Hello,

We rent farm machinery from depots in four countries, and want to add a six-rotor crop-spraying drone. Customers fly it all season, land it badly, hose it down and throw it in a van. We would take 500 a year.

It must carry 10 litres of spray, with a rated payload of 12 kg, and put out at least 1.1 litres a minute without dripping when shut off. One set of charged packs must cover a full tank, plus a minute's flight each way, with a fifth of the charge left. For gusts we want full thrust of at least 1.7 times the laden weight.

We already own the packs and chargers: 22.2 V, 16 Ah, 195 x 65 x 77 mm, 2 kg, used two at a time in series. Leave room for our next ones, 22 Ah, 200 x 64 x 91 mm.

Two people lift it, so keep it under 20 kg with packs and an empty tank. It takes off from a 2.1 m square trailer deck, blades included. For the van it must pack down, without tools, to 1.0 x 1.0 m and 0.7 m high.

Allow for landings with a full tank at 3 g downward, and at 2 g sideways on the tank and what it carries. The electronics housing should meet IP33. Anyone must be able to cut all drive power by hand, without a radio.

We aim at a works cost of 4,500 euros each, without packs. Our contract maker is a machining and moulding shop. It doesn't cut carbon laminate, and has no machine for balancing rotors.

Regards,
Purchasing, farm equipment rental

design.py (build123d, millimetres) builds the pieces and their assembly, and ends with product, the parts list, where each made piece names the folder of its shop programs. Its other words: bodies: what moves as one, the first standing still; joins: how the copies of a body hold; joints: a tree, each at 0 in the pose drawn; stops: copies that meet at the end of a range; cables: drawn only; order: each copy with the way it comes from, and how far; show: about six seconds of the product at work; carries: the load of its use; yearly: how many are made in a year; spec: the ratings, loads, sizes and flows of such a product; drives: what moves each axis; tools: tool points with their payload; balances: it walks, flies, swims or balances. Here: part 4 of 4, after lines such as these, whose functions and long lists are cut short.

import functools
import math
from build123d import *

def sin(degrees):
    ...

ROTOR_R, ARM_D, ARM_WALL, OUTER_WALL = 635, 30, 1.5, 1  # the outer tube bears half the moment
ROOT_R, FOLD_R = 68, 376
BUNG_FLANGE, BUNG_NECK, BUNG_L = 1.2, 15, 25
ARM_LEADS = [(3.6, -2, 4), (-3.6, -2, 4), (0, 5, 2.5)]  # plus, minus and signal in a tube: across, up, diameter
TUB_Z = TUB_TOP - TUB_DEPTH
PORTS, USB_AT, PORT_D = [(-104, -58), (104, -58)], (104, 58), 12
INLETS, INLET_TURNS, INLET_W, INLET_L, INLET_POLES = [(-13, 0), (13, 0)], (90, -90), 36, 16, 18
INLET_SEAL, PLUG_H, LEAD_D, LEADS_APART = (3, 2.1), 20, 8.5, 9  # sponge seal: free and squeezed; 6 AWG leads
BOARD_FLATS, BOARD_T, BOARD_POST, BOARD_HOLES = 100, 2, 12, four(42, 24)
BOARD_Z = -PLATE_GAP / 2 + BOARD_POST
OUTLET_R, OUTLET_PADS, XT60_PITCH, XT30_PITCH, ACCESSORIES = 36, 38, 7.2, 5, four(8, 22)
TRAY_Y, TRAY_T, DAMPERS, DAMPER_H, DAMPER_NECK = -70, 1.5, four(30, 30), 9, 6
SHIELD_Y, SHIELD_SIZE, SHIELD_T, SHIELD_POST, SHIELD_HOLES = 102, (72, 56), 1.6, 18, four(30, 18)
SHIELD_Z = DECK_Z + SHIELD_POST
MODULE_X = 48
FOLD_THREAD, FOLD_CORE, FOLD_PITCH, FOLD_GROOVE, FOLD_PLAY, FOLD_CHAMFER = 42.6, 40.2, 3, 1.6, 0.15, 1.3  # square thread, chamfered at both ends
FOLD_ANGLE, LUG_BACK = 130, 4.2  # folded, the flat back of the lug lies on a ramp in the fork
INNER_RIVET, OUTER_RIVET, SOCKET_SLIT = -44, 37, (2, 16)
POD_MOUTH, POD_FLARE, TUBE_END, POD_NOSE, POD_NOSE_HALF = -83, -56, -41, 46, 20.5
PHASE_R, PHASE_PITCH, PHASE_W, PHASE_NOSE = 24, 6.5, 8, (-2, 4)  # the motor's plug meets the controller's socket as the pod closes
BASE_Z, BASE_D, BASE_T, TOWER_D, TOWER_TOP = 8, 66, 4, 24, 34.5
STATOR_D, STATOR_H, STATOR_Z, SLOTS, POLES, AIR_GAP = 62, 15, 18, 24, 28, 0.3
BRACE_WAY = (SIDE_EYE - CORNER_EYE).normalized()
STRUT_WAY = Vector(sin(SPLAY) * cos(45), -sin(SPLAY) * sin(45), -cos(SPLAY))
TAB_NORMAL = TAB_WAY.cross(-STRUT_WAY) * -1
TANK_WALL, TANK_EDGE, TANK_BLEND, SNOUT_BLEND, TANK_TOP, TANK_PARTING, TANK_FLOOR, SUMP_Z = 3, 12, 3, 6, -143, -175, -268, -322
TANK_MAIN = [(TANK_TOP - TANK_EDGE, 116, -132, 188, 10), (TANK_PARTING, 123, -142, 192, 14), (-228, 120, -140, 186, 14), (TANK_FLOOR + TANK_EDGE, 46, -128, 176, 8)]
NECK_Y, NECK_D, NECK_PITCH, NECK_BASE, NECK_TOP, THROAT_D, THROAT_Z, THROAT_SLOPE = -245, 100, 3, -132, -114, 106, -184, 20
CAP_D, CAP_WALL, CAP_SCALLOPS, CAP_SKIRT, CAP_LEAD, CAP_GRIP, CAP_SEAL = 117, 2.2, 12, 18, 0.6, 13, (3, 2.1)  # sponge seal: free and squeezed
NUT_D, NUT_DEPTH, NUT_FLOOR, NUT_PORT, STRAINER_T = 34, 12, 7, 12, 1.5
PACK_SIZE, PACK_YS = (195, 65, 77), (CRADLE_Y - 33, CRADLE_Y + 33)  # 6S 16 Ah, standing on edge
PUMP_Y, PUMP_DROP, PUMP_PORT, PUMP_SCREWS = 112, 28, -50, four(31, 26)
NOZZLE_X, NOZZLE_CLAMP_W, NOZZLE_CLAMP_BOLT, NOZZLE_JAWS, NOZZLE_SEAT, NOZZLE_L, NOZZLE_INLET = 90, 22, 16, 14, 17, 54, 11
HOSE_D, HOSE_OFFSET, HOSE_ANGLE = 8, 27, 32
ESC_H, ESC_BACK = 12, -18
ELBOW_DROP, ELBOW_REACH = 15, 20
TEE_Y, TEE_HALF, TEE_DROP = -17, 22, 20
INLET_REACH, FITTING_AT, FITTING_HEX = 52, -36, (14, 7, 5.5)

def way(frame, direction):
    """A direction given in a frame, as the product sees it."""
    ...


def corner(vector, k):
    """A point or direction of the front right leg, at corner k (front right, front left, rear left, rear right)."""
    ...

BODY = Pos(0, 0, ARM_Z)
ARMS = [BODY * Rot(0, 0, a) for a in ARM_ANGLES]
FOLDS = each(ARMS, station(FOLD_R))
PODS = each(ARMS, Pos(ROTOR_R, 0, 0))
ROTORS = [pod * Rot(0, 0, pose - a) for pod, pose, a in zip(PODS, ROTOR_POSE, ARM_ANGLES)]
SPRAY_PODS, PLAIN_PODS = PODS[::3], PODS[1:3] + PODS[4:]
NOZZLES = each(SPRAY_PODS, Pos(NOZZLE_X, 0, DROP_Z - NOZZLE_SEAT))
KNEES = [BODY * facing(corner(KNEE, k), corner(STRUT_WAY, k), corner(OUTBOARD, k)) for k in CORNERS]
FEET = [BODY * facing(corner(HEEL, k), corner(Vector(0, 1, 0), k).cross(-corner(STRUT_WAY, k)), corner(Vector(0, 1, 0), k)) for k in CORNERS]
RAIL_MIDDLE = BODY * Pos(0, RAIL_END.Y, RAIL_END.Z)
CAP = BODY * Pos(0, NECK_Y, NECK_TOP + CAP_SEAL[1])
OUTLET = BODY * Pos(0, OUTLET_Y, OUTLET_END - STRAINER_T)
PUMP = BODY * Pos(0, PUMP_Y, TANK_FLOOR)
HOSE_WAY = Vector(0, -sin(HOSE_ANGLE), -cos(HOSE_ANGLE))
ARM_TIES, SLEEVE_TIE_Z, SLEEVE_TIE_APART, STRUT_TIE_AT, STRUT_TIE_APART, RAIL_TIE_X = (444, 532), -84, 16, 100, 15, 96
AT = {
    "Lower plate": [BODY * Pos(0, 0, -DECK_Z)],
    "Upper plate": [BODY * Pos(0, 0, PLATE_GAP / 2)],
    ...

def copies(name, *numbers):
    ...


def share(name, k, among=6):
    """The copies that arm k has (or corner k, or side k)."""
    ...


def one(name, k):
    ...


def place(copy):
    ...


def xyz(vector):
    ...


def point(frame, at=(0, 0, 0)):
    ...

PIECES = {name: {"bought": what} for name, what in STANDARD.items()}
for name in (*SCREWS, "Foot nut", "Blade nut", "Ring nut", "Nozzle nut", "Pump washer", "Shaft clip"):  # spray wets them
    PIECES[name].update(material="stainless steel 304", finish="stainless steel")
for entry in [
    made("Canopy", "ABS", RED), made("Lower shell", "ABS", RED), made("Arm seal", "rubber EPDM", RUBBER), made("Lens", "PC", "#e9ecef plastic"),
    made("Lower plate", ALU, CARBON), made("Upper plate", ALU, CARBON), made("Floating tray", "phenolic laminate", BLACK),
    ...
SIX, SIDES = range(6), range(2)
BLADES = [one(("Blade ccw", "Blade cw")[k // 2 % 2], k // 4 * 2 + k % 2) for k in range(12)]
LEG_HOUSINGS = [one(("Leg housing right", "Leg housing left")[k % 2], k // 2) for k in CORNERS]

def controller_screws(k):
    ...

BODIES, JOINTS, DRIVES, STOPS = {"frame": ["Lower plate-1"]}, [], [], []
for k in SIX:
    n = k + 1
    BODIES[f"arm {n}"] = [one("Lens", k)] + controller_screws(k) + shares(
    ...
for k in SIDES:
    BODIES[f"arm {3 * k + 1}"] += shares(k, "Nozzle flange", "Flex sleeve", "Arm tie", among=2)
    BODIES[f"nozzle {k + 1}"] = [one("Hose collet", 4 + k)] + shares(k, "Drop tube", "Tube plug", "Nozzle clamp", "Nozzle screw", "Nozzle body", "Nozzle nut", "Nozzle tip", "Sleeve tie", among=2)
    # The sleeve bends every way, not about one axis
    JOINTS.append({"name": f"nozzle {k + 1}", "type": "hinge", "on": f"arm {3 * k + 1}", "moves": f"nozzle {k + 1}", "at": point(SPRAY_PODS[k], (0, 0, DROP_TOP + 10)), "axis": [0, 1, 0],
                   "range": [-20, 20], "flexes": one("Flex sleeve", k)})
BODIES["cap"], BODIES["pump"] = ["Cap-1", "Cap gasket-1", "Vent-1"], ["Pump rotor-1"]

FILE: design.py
JOINTS += [{"name": "cap", "type": "screw", "on": "frame", "moves": "cap", "at": point(CAP), "axis": [0, 0, 1], "pitch": NECK_PITCH, "range": [0, 360 * CAP_SKIRT / NECK_PITCH], "comes_out": True},
           {"name": "pump", "type": "hinge", "on": "frame", "moves": "pump", "at": point(PUMP, (0, 0, -PUMP_DROP)), "axis": [0, 1, 0]}]
DRIVES.append({"joint": "pump", "by": ["Pump-1", "Pump rotor-1"], "rated": 0.15, "peak": 0.3, "speed": 3000 * 6})


def joined(how, first, second):
    """Joins between the copies of two pieces (or two lists of copies), shared out evenly."""
    first, second = (copies(side) if isinstance(side, str) else side for side in (first, second))
    return [[copy, second[k * len(second) // len(first)], how] for k, copy in enumerate(first)]


# Every screw in metal is set with threadlocker, which no join names
JOINS = [join for joins in (
    joined("clamp", "Root clamp", "Inner tube"), joined("clamp", "Arm ring", "Inner tube"), joined("clamp", "Socket band", "Fold socket"), joined("press", "Arm seal", "Inner tube"),
    joined("glue", "Fold socket", "Inner tube"), joined("glue", "Fold knuckle", "Outer tube"),
    joined("stake", "Socket rivet", "Fold socket"), joined("stake", "Knuckle rivet", "Fold knuckle"), joined("press", "Arm bung", "Inner tube"), joined("press", "Knee pin", "Strut plug"),
    joined("glue", "Lens", copies("Pod bottom") + ["Canopy-1"]), joined("glue", "Status lamp", ["Lens-7"]), joined("glue", "Phase plug", "Motor base"),
    joined("glue", "Stator", "Motor base"), joined("glue", "Magnet ring", "Bell"), joined("glue", "Bearing outer", "Motor base"), joined("press", "Bearing inner", "Shaft"), joined("press", "Shaft", "Bell"),
    joined("solder", "Terminal bush", "Power board"), joined("solder", "Arm plug", "Power board"), joined("solder", "Arm fuse", "Power board"), joined("solder", "Accessory plug", "Power board"),  # only the socket is soldered; its plug, drawn with it, pulls out
    joined("snap", "Damper", "Upper plate"), joined("snap", "Damper", "Floating tray"),
    # The modules sit on double-sided foam tape, and the gasket and pads on their own adhesive
    joined("glue", ["Power module-1", "Radio receiver-1", "Pump controller-1"], "Upper plate"), joined("glue", "Flight controller", "Floating tray"), joined("glue", "Satellite unit", "Shield board"),
    joined("glue", "Rim gasket", "Lower shell"), joined("glue", "Inlet gasket", "Battery socket"), joined("glue", "Battery pad", ["Battery tray-1"] + 2 * ["Pack cradle-1"]),
    joined("press", "Battery plug", "Battery socket"), joined("press", "USB cap", "USB socket"),  # both pull off by hand
    joined("press", "Canopy insert", "Canopy"), joined("press", "Tank insert", "Tank"),  # knurled, and melted in with a hot tip
    joined("glue", copies("Tube end")[:8], "Brace"), joined("glue", copies("Tube end")[8:], "Cross rail"), joined("glue", LEG_HOUSINGS, "Brace"), joined("glue", "Strut plug", "Strut"),
    joined("overmould", "Foot", "Foot elbow"), joined("overmould", BLADES, "Blade eye"), joined("clamp", "Rail clamp", "Strut"), joined("clamp", "Tee", ["Cross rail-1"]),
    joined("tie", "Pack strap", "Pack"),  # drawn tight through its buckle and closed by hook and loop
    joined("snap", "Vent", "Cap"), joined("press", "Cap gasket", "Cap"), joined("weld", ["Filler neck-1", "Outlet stub-1"], "Tank"),
    # The collets come captive in their fittings, and a tip's cap locks by a quarter turn
    joined("press", "Suction collet", ["Outlet elbow-1", "Pump-1"]), joined("press", "Hose collet", ["Pump-1"] + 3 * ["Tee-1"] + copies("Nozzle body")), joined("press", "Nozzle tip", "Nozzle body"),
    joined("glue", "Flex sleeve", "Nozzle flange"), joined("glue", "Flex sleeve", "Drop tube"), joined("press", "Tube plug", "Drop tube"), joined("clamp", "Nozzle clamp", "Drop tube"),
    joined("tie", "Arm tie", copies("Outer tube", 1, 4)), joined("tie", "Sleeve tie", "Flex sleeve"), joined("tie", "Strut tie", copies("Strut", 1, 2)), joined("tie", "Rail tie", ["Cross rail-1"]),
) for join in joins]

TOP, UNDER = (0, 0, 1), (0, 0, -1)


def put(what, source=None, travel=40):
    step = {"put": [what] if isinstance(what, str) else what}
    return [{**step, "from": xyz(source), "travel": travel} if source is not None else step]


def along_axis(what, travel=35, sign=1):
    """Screws, nuts and the like, each along its own axis; those that come from one side share a step."""
    sides = {}
    for copy in what:
        sides.setdefault(tuple(xyz(way(place(copy), (0, 0, sign)))), []).append(copy)
    return [step for source, same in sides.items() for step in put(same, source, travel)]


def group(name, steps):
    return [{"group": name, "steps": steps}]


def arm_steps(k):
    n, out, side = k + 1, way(ARMS[k], (1, 0, 0)), way(ROTORS[k], (-1, 0, 0))
    mine = functools.partial(share, k=k)
    upper, lower = ([one("Bearing outer", j), one("Bearing inner", j)] for j in (2 * k, 2 * k + 1))
    nozzle = []
    if k % 3 == 0:
        s = k // 3
        nozzle = (put(one("Flex sleeve", s), UNDER) + put(one("Drop tube", s), UNDER) + put(one("Nozzle clamp", s), out) + along_axis([one("Nozzle screw", s), one("Tube plug", s)])
                  + group(f"nozzle {s + 1}", put(one("Nozzle body", s)) + put(one("Nozzle nut", s), TOP, 20)) + put(f"@nozzle {s + 1}", UNDER) + put(one("Nozzle tip", s), UNDER) + along_axis([one("Hose collet", 4 + s)], 10))
    return (group(f"bell {n}", put(mine("Bell")) + put(mine("Shaft"), TOP, 45) + put(mine("Magnet ring"), UNDER))
            + group(f"motor {n}", put(mine("Motor base")) + put(upper, UNDER) + put(mine("Bearing spacer") + mine("Inner spacer"), UNDER) + put(lower, UNDER) + put(mine("Phase plug") + mine("Stator"), TOP)
                    + put(f"@bell {n}", TOP) + put(mine("Shaft clip"), side) + put(mine("Pod top"), UNDER) + along_axis(mine("Motor screw")))
            + group(f"pod {n}", put(mine("Pod bottom")) + put(mine("Speed controller"), TOP) + put(one("Lens", k), TOP) + (put(one("Nozzle flange", k // 3), UNDER) if nozzle else []) + along_axis(controller_screws(k)))
            + group(f"arm {n}", put(mine("Fold socket")) + put(mine("Socket band"), -out) + put(mine("Fold knuckle"), out) + put(mine("Fold pin"), TOP) + put(mine("Collar spring"), out, 60) + [{"put": mine("Collar"), "path": [xyz(out * 12), xyz(out * 75)], "lead": FOLD_PITCH, "at": point(FOLDS[k])}]
                    + put(mine("Stop ring"), out, 15) + put(mine("Inner tube"), -out, 50) + put(mine("Outer tube"), out, 50) + along_axis(mine("Socket rivet") + mine("Knuckle rivet"), 15) + along_axis(mine("Band screw"))
                    + put(mine("Arm ring"), -out, 170) + put(mine("Arm seal"), -out, 110) + put(mine("Arm bung"), -out)
                    + put(f"@pod {n}", UNDER) + along_axis(mine("Key screw")) + put(f"@motor {n}", TOP) + along_axis(mine("Pod screw")) + along_axis(mine("Nose screw")) + nozzle)
            + put(f"@arm {n}", out, 100))


def propeller_steps(k):
    """A propeller is built aside, and goes onto its bell whole."""
    mine, mouldings, pair = functools.partial(share, k=k), [], (2 * k, 2 * k + 1)
    steps = put(mine("Hub")) + put(mine("Pivot bush"), TOP) + put(mine("Blade washer")[::2], TOP)
    for j in pair:
        mouldings += group(f"blade {j + 1}", put(one("Blade eye", j)) + put(BLADES[j], TOP))
        steps += put(f"@blade {j + 1}", TOP)
    for layer in (mine("Blade washer")[1::2], mine("Blade shim"), mine("Blade spring"), mine("Hub plate")):
        steps += put(layer, TOP)
    return mouldings + group(f"propeller {k + 1}", steps + put(mine("Blade nut"), UNDER, 15) + along_axis(mine("Blade bolt"))) + put(f"@propeller {k + 1}", TOP)


def side_steps(s):
    """The legs of one side, with their braces and the tank's hangers."""
    ends, steps = ((0, 3), (1, 2))[s], []
    for k in ends:
        inward, down = corner(BRACE_WAY, k), corner(STRUT_WAY, k)
        steps += group(f"foot {k + 1}", put(one("Foot elbow", k)) + put(one("Foot", k), way(FEET[k], TOP)))
        steps += group(f"plug {k + 1}", put(one("Strut plug", k)) + put(share("Knee pin", k, 4), -down, 10))
        steps += group(f"brace {k + 1}", put(one("Brace", k)) + put(LEG_HOUSINGS[k], -inward) + put(one("Tube end", 2 * k), -inward) + put(one("Tube end", 2 * k + 1), inward) + put(one("Housing lid", k), TOP)
                       + along_axis([one("Lid screw", k), one("End screw", k)]) + put(f"@plug {k + 1}", down) + along_axis([one("Knee screw", k)], 55)
                       + put(one("Hanger", k), corner(Vector(0, 1, 0), k), 20) + along_axis(share("Hanger screw", k, 4)))
    legs = put(one("Skid", s))
    for k in ends:
        end, up = corner(Vector(0, -1, 0), k), -corner(STRUT_WAY, k)
        legs += (put(one("Skid sleeve", k), end) + put(f"@foot {k + 1}", end) + put(one("Strut", k), up) + along_axis([one("Skid bolt", k), one("Strut bolt", k)]) + along_axis(copies("Foot nut", k + 1, k + 5), 10)
                 + put(one("Rail clamp", k), up, 200) + put(f"@brace {k + 1}", up) + along_axis([one("Strut screw", k)]))
    return steps + group(f"legs {s + 1}", legs) + put(f"@legs {s + 1}", UNDER, 30)


def rail_steps(r):
    rail = put(one("Cross rail", r)) + ([] if r else put("Tee-1", (1, 0, 0), 220)) + along_axis(copies("Tube end", 9 + 2 * r, 10 + 2 * r), 40, -1) + along_axis(copies("End screw", 5 + 2 * r, 6 + 2 * r))
    return group(f"rail {r + 1}", rail) + put(f"@rail {r + 1}", -corner(TAB_NORMAL, 2 * r), 20) + along_axis(share("Rail screw", r, 2))


# Each bell is balanced with its shaft and magnet ring to ISO 21940 G 2.5, by putty under its crown; blades are paired by their moment to 5 g mm.
# The shaft is pressed home against a sleeve under the lower inner ring. The root clamps are drawn tight once their tube is home on its key.
# The screw across each arm ring's slit is torqued by key to 1.5 N m; on a corner ring, to so much over its lock nut's running torque, with a spanner on the thumb nut.
ORDER = (put("Lower plate-1") + put(copies("Root clamp"), TOP) + along_axis(copies("Lower root screw") + copies("Root key")) + put(copies("Board post") + copies("Standoff"), TOP) + along_axis(copies("Board screw")[:4] + copies("Standoff screw")[:4])
         + put(copies("Battery socket"), UNDER) + along_axis(copies("Inlet screw")) + put(copies("Inlet gasket"), UNDER, 15)
         + group("board", put("Power board-1") + put(copies("Terminal bush") + copies("Arm plug") + copies("Arm fuse") + copies("Accessory plug"), TOP)) + put("@board", TOP, 50)
         + put(copies("Terminal washer"), TOP) + along_axis(copies("Terminal screw")) + along_axis(copies("Board screw")[4:])
         + [step for k in SIX for step in arm_steps(k)]
         + group("deck", put("Upper plate-1") + put(copies("Shield post"), TOP) + along_axis(copies("Shield screw")[:4]) + put(copies("Damper"), TOP, 10))
         + put("@deck", TOP) + along_axis(copies("Upper root screw") + copies("Standoff screw")[4:], 40) + put("Floating tray-1", TOP, 10)
         + put(["Flight controller-1", "Power module-1", "Radio receiver-1", "Pump controller-1"], TOP) + put("Shield board-1", TOP) + along_axis(copies("Shield screw")[4:]) + put("Satellite unit-1", TOP)
         + group("tub", put("Lower shell-1") + put(copies("External port") + ["USB socket-1"], UNDER) + put(copies("Port nut"), TOP) + put("USB cap-1", UNDER) + put("Rim gasket-1", TOP))
         + put("@tub", UNDER, 80) + along_axis(copies("Shell screw"))
         + group("canopy", put("Canopy-1") + put(copies("Canopy insert"), UNDER, 60) + put("Lens-7", UNDER) + put("Status lamp-1", UNDER)) + put("@canopy", TOP, 90) + along_axis(copies("Canopy screw"), 80)
         + side_steps(0) + side_steps(1) + along_axis(copies("Ring screw") + copies("Pinch screw")) + put(copies("Thumb nut"), UNDER, 20) + put(copies("Ring nut"), UNDER, 15)
         + group("cap", put("Cap-1") + put("Vent-1", UNDER, 25) + put("Cap gasket-1", UNDER))
         + group("tank", put("Tank-1") + along_axis(["Filler neck-1", "Outlet stub-1"] + copies("Tank insert"), 12) + put("Strainer-1", UNDER) + put("Outlet nut-1", UNDER) + put("Outlet elbow-1", UNDER)
                 + put(["Pump-1", "Pump rotor-1"], UNDER) + along_axis(copies("Pump washer")) + along_axis(copies("Pump screw")) + along_axis(copies("Suction collet") + ["Hose collet-1"], 10) + put(["Battery tray-1", "Pack cradle-1"], TOP) + along_axis(copies("Tray screw"))
                 + put(copies("Battery pad"), TOP) + put(copies("Pack"), TOP) + put(copies("Pack strap") + ["Spare strap-1"], TOP, 80) + put(copies("Strap anchor"), TOP, 80) + along_axis(copies("Strap screw"), 80) + put("@cap", TOP))
         + put("@tank", UNDER, 100) + put(copies("Ear insert"), UNDER) + put(copies("Tank washer"), UNDER) + along_axis(copies("Tank screw"), 50)
         + rail_steps(0) + rail_steps(1) + along_axis(copies("Hose collet", 2, 3, 4), 10)
         + [{"put": copies("Arm tie") + copies("Sleeve tie") + copies("Strut tie") + copies("Rail tie"), "in_place": "tied"}] + put(copies("Battery plug"), UNDER, 15)
         + [step for k in SIX for step in propeller_steps(k)] + along_axis(copies("Hub screw")))


def through(frame, *points, body="frame"):
    """Points of a cable's way, each (place, direction) in a frame."""
    return [[body, point(frame, at), xyz(way(frame, direction).normalized())] for at, direction in points]


def cable(d, finish, *parts):
    return {"d": d, "finish": finish, "through": [entry for part in parts for entry in part]}


EAST, WEST, AFT, FORE = (1, 0, 0), (-1, 0, 0), (0, 1, 0), (0, -1, 0)
PLUS, MINUS, SIGNAL, HOSE = "red rubber", "black rubber", "grey rubber", "#e6e8ea plastic"
CONTROLLER_BACK, PORT_TOP, PLUG_TOP = TRAY_Y + 20, TUB_Z + 10, BOARD_Z + BOARD_T + 12
WAVE_L, WAVE_H = 32, 7
LEADS_X, LEADS_TURN_Y, LEADS_Z, LEADS_INSET, LEADS_BEND, LEADS_TWISTS = 138, 10, -100, 12, 39, (2, 2)  # the packs' leads
SIGNAL_RISERS = [((23, 0), (22, 41)), ((19, 13), (14, 41)), ((-19, 13), (-14, 41)), ((-23, 0), (-22, 41)), ((-19, -13), (-19, 36)), ((19, -13), (19, 36))]


def along_arm(k, t, z, entry):
    """A lead's way through arm k to its speed controller. It waves in both tubes: 34 mm of slack, of which the fold takes 28."""
    inner = [((FOLD_R + INNER_RIVET - n * WAVE_L, t, z + WAVE_H * (-1) ** n), EAST) for n in range(6, -1, -1)]
    outer = [((FOLD_R + OUTER_RIVET + n * WAVE_L, t, z + WAVE_H * (-1) ** n), EAST) for n in range(5)]
    return (through(ARMS[k], *[((ROOT_R + along, t, z), EAST) for along in (BUNG_NECK - 4, BUNG_L)], *inner, ((FOLD_R - 22, t, z + 1), EAST))
            + through(ARMS[k], ((FOLD_R + 22, t, z + 1), EAST), *outer, ((ROTOR_R + TUBE_END - 15, t, z), EAST), ((ROTOR_R + ESC_BACK, t, entry), EAST), body=f"arm {k + 1}"))


def from_accessory(n):
    x, y = ACCESSORIES[n]
    return ((x, y, PLUG_TOP), TOP), ((x, y, 18), TOP)


def into_port(x, y):
    return ((x, y, 6), UNDER), ((x, y, PORT_TOP), UNDER)


def spray_hose(s):
    """From the tee along the rail, up a front strut and out under a side arm to the nozzle."""
    side, arm = 1 - 2 * s, f"arm {3 * s + 1}"
    out, (_, y, z) = (side, 0, 0), HOSE_WAY * HOSE_OFFSET
    return cable(HOSE_D, HOSE, through(RAIL_MIDDLE, ((side * (TEE_HALF - 3), TEE_Y, 0), out), ((side * RAIL_TIE_X, TEE_Y, 0), out), ((side * 150, TEE_Y - 3, 1), out)),
                 through(BODY, ((side * 202, -221, -270), (side * 0.55, 0.45, 0.7))),
                 through(KNEES[s], ((STRUT_TIE_APART, 0, STRUT_TIE_AT + 8), UNDER), ((STRUT_TIE_APART, 0, STRUT_TIE_AT - 8), UNDER)),
                 through(BODY, ((side * 182, -100, -95), (side * 0.15, 0.7, 0.7)), ((side * 250, y, z), out), ((side * (FOLD_R - 70), y, z - 2), out)),
                 through(BODY, *[((side * r, y, z), out) for r in ARM_TIES], body=arm),
                 through(SPRAY_PODS[s], ((-SLEEVE_TIE_APART, 0, SLEEVE_TIE_Z + 6), UNDER), ((-SLEEVE_TIE_APART, 0, SLEEVE_TIE_Z - 30), UNDER), body=arm),
                 through(NOZZLES[s], ((3 - INLET_REACH - 8, 0, -NOZZLE_INLET), EAST), ((3 - INLET_REACH, 0, -NOZZLE_INLET), EAST), body=f"nozzle {s + 1}"))


def pack_leads(s):
    """A pack's two leads, from its plug to its end, twisted round each other so that their field dies away before the compass."""
    side, (x, y), mouth, end = 2 * s - 1, INLETS[s], TUB_Z - PLUG_H, PACK_YS[s] - PACK_SIZE[1] / 2 + LEADS_INSET
    middle = FilletPolyline((x, y, mouth), (x, y, LEADS_Z), (side * LEADS_X, LEADS_TURN_Y, LEADS_Z), (side * LEADS_X, end, LEADS_Z), (side * PACK_SIZE[0] / 2, end, LEADS_Z), radius=LEADS_BEND).wire()
    steps, across, rows = 8 * LEADS_TWISTS[s], Vector(0, sin(INLET_TURNS[s]), 0), []
    turn = 360 * LEADS_TWISTS[s] / steps
    for k in range(steps + 1):
        at, heading = middle @ (k / steps), middle % (k / steps)
        across = (across - heading * across.dot(heading)).normalized()
        out = across.rotate(Axis((0, 0, 0), heading), k * turn) * (LEADS_APART / 2)
        rows.append((at, out, heading * (middle.length / steps), heading.cross(out) * math.radians(turn)))
    return [cable(LEAD_D, finish, through(BODY, *[(at + out * pole, ahead + sideways * pole) for at, out, ahead, sideways in rows])) for pole, finish in ((-1, MINUS), (1, PLUS))]


# Rails and leads:
#   44.4 V: 97 A hovering at 29 kg, 265 A at 56 kg of thrust, and 324 A for seconds with all six motors at their 2,400 W. Two 22.2 V 16 Ah packs (640 A for 10 s), each with
#   its protection board, twisted 6 AWG leads and a keyed anti-spark plug (400 A peak); the sockets' posts are screwed to bushes in the power board, which joins the packs in series.
#   A tankful, with a minute out and a minute back, takes 10.5 of the 12.8 Ah that may be drawn. The board's copper bears 220 A without end. Pulling a plug cuts every drive.
#     Each speed controller (16 A hovering, 54 A at most): its own 60 A fuse and XT60 on the board and a 12 AWG pair through the arm, in a braided sleeve at the fold.
#     Its three 12 AWG phase leads (28 A rated, 66 A at peak torque) end in the motor's plug.
#     Four accessory sockets, each on a 5 A fuse of its own, so that no fault outside the shell cuts the flight controller: power module; pump controller; right port; one spare.
#     The pump (2 A) has its supply and speed signal from the pump controller, through the left port. It turns 760 rpm for the 1.3 l/min that two tips pass at 3.5 bar.
#   5 V, 3 A: power module to flight controller, which feeds the satellite unit, the status lamp and the radio receiver. One lead earths the shield board.
#   Signals: flight controller to each speed controller (the radio's disarm switch stops them), to the pump controller, the status lamp and the USB socket.
#   The 2.5 to 4 mm leads that run alone have several cores in one sheath.
CABLES = []
for k in SIX:
    (x, y), (pin_x, pin_z) = SIGNAL_RISERS[k]
    CABLES += [cable(d, finish, through(ARMS[k], ((OUTLET_R + 29, t, z), EAST)), along_arm(k, t, z, -9)) for (t, z, d), finish in zip(ARM_LEADS, (PLUS, MINUS))]
    t, z, d = ARM_LEADS[2]
    CABLES.append(cable(d, SIGNAL, through(BODY, ((pin_x, CONTROLLER_BACK, pin_z), AFT), (((x + pin_x) / 2, y - 17, pin_z), AFT), ((x, y, 21), UNDER)),
                        through(ARMS[k], ((50, t, z + 1), EAST)), along_arm(k, t, z, -9)))
    CABLES.append(cable(13, "black fabric", through(ARMS[k], ((FOLD_R - 22, 0, 1), EAST)), through(ARMS[k], ((FOLD_R + 22, 0, 1), EAST), body=f"arm {k + 1}")))
    CABLES += [cable(4, MINUS, through(PODS[k], *[((PHASE_R, n * PHASE_PITCH, z), TOP) for z in (BASE_Z, STATOR_Z - 2.3)], body=f"arm {k + 1}")) for n in (-1, 0, 1)]
CABLES += [lead for s in SIDES for lead in pack_leads(s)]

CABLES += [cable(d, finish, through(BODY, *points)) for d, finish, points in [
    (3, PLUS, [*from_accessory(3), ((8, 32, 31), AFT), ((8, SHIELD_Y - 17, 30), AFT)]),
    (3, PLUS, [*from_accessory(2), ((-20, 28, 31), (-1, 0.8, 0)), ((-38, 33, 30), (-1, -0.3, 0)), ((-MODULE_X, 16, 28), FORE)]),
    (3, PLUS, [*from_accessory(0), ((22, -22, 28), (1, -0.2, 0)), ((78, -34, 29), (1, -0.5, 0)), *into_port(*PORTS[1])]),
    (3, MINUS, [((-MODULE_X - 5, -16, 29), FORE), ((-78, -50, 31), (-1, -0.4, 0)), *into_port(*PORTS[0])]),
    (4, MINUS, [((*PORTS[0], TUB_Z - 12), UNDER), ((-128, -24, -116), (-0.5, 0.5, -0.7)), ((-143, 16, -175), (0, 0.5, -1)), ((-136, 60, -252), (0.35, 0.55, -1)), ((-70, 135, -296), (1, 0.6, -0.1)),
                ((-23, PUMP_Y + 38, TANK_FLOOR - PUMP_DROP), EAST)]),
    (3, SIGNAL, [((0, SHIELD_Y - 17, 31), FORE), ((1, 20, 37), FORE), ((3, CONTROLLER_BACK, 37), FORE)]),
    *[(1.6, finish, [((x, SHIELD_Y - 26, 45), FORE), ((x, 36, 42), FORE), ((x, CONTROLLER_BACK, 42), FORE)]) for x, finish in ((-2, PLUS), (0, SIGNAL), (2, MINUS))],
    (2.5, SIGNAL, [((MODULE_X, -16, 31), FORE), ((MODULE_X, -48, 39), FORE), ((25, TRAY_Y, 40), WEST)]),
    (2.5, SIGNAL, [((5 - MODULE_X, -16, 31), FORE), ((-MODULE_X + 2, -48, 39), FORE), ((-25, TRAY_Y, 40), EAST)]),
    (3, SIGNAL, [((25, TRAY_Y - 10, 40), EAST), ((66, -42, 38), AFT), ((76, 28, 34), (0.5, 1, -0.1)), *into_port(*USB_AT)]),
    (1.6, MINUS, [((-18, SHIELD_Y - 24, SHIELD_Z), UNDER), ((-14, SHIELD_Y - 17, 30), AFT)])]]
for x, finish in ((-2, PLUS), (0, SIGNAL), (2, MINUS)):
    CABLES.append(cable(1.6, finish, through(BODY, ((x + 9, CONTROLLER_BACK, 37), AFT), ((x + 9, 28, 37), AFT), ((x + 22, 76, 35), AFT), ((x + 22, SHIELD_Y + 17, 32), AFT), ((x, 146, 28), (0, 1, -0.5)), ((x, 155, 2), UNDER)),
                        through(AT["Status lamp"][0], ((x, 0, 8), UNDER))))
CABLES += [cable(12, HOSE, through(OUTLET, ((3 - ELBOW_REACH, 0, -NUT_FLOOR - ELBOW_DROP), WEST), ((-ELBOW_REACH - 20, 0, -NUT_FLOOR - ELBOW_DROP), WEST)), through(BODY, ((-115, 3, -329), (0, 1, 0.55))),
                 through(PUMP, ((-52, PUMP_PORT, -PUMP_DROP), EAST), ((-35, PUMP_PORT, -PUMP_DROP), EAST))),
           cable(HOSE_D, HOSE, through(PUMP, ((35, PUMP_PORT, -PUMP_DROP), EAST), ((48, PUMP_PORT, -PUMP_DROP), EAST)), through(BODY, ((104, -10, -322), (0, -1, -0.3)), ((92, -130, -356), (-0.3, -1, -0.2))),
                 through(RAIL_MIDDLE, ((34, TEE_Y + 26, -70), (-0.8, -0.6, 0)), ((0, TEE_Y, -TEE_DROP - 8), TOP), ((0, TEE_Y, 3 - TEE_DROP), TOP))),
           spray_hose(0), spray_hose(1)]

FOLD_JOINTS = [joint for joint in JOINTS if joint["name"].startswith("fold")]
UNLOCKED = {name: value for joint in FOLD_JOINTS for name, value in joint["after"].items()}
SHOW = [{"move": {**{f"rotor {k + 1}": 2880 for k in SIX}, "pump": 2880}, "seconds": 3, "steady": True},
        {"move": UNLOCKED, "seconds": 0.8}, {"move": {joint["name"]: FOLD_ANGLE for joint in FOLD_JOINTS}, "seconds": 1},
        {"move": {joint["name"]: 0 for joint in FOLD_JOINTS}, "seconds": 1}, {"move": dict.fromkeys(UNLOCKED, 0), "seconds": 0.8}]

product = {
    "name": "Hexacopter crop sprayer, 10 litres",
    "yearly": 500,
    "pieces": PIECES,
    "bodies": BODIES,
    "joins": JOINS,
    "joints": JOINTS,
    "stops": STOPS,
    "drives": DRIVES,
    "tools": [{"on": "Tank-1", "at": point(BODY, (0, 0, -210)), "payload_kg": 12}],
    "balances": True,
    "carries": [{"on": ["Tank-1"], "newtons": 120}],
    "cables": CABLES,
    "order": ORDER,
    "show": SHOW,
    # The tank is vented both ways, so it bears its own head of liquid at 2 g; the shell bears the rotors' wash. A drifting touchdown throws the full tank, with its packs, sideways at 2 g.
    "spec": {"grams": 14900, "volts": 44.4, "watts": 4000, "ip": 33,
             "loads": [{"in": "Tank-1", "bar": 0.04}, {"in": "Cap-1", "bar": 0.02}, {"in": "Lower shell-1", "bar": 0.002},
                       {"on": "Tank-1", "newtons": 350, "way": list(EAST), "at": point(BODY, (-TANK_MAIN[1][1] - TANK_EDGE, 0, TANK_PARTING))}],
             "flows": [{"of": "water", "bar": 0.04, "in": point(OUTLET, (0, 0, 12)), "out": point(OUTLET, (8 - ELBOW_REACH, 0, -NUT_FLOOR - ELBOW_DROP)), "bore": 6}]},
}
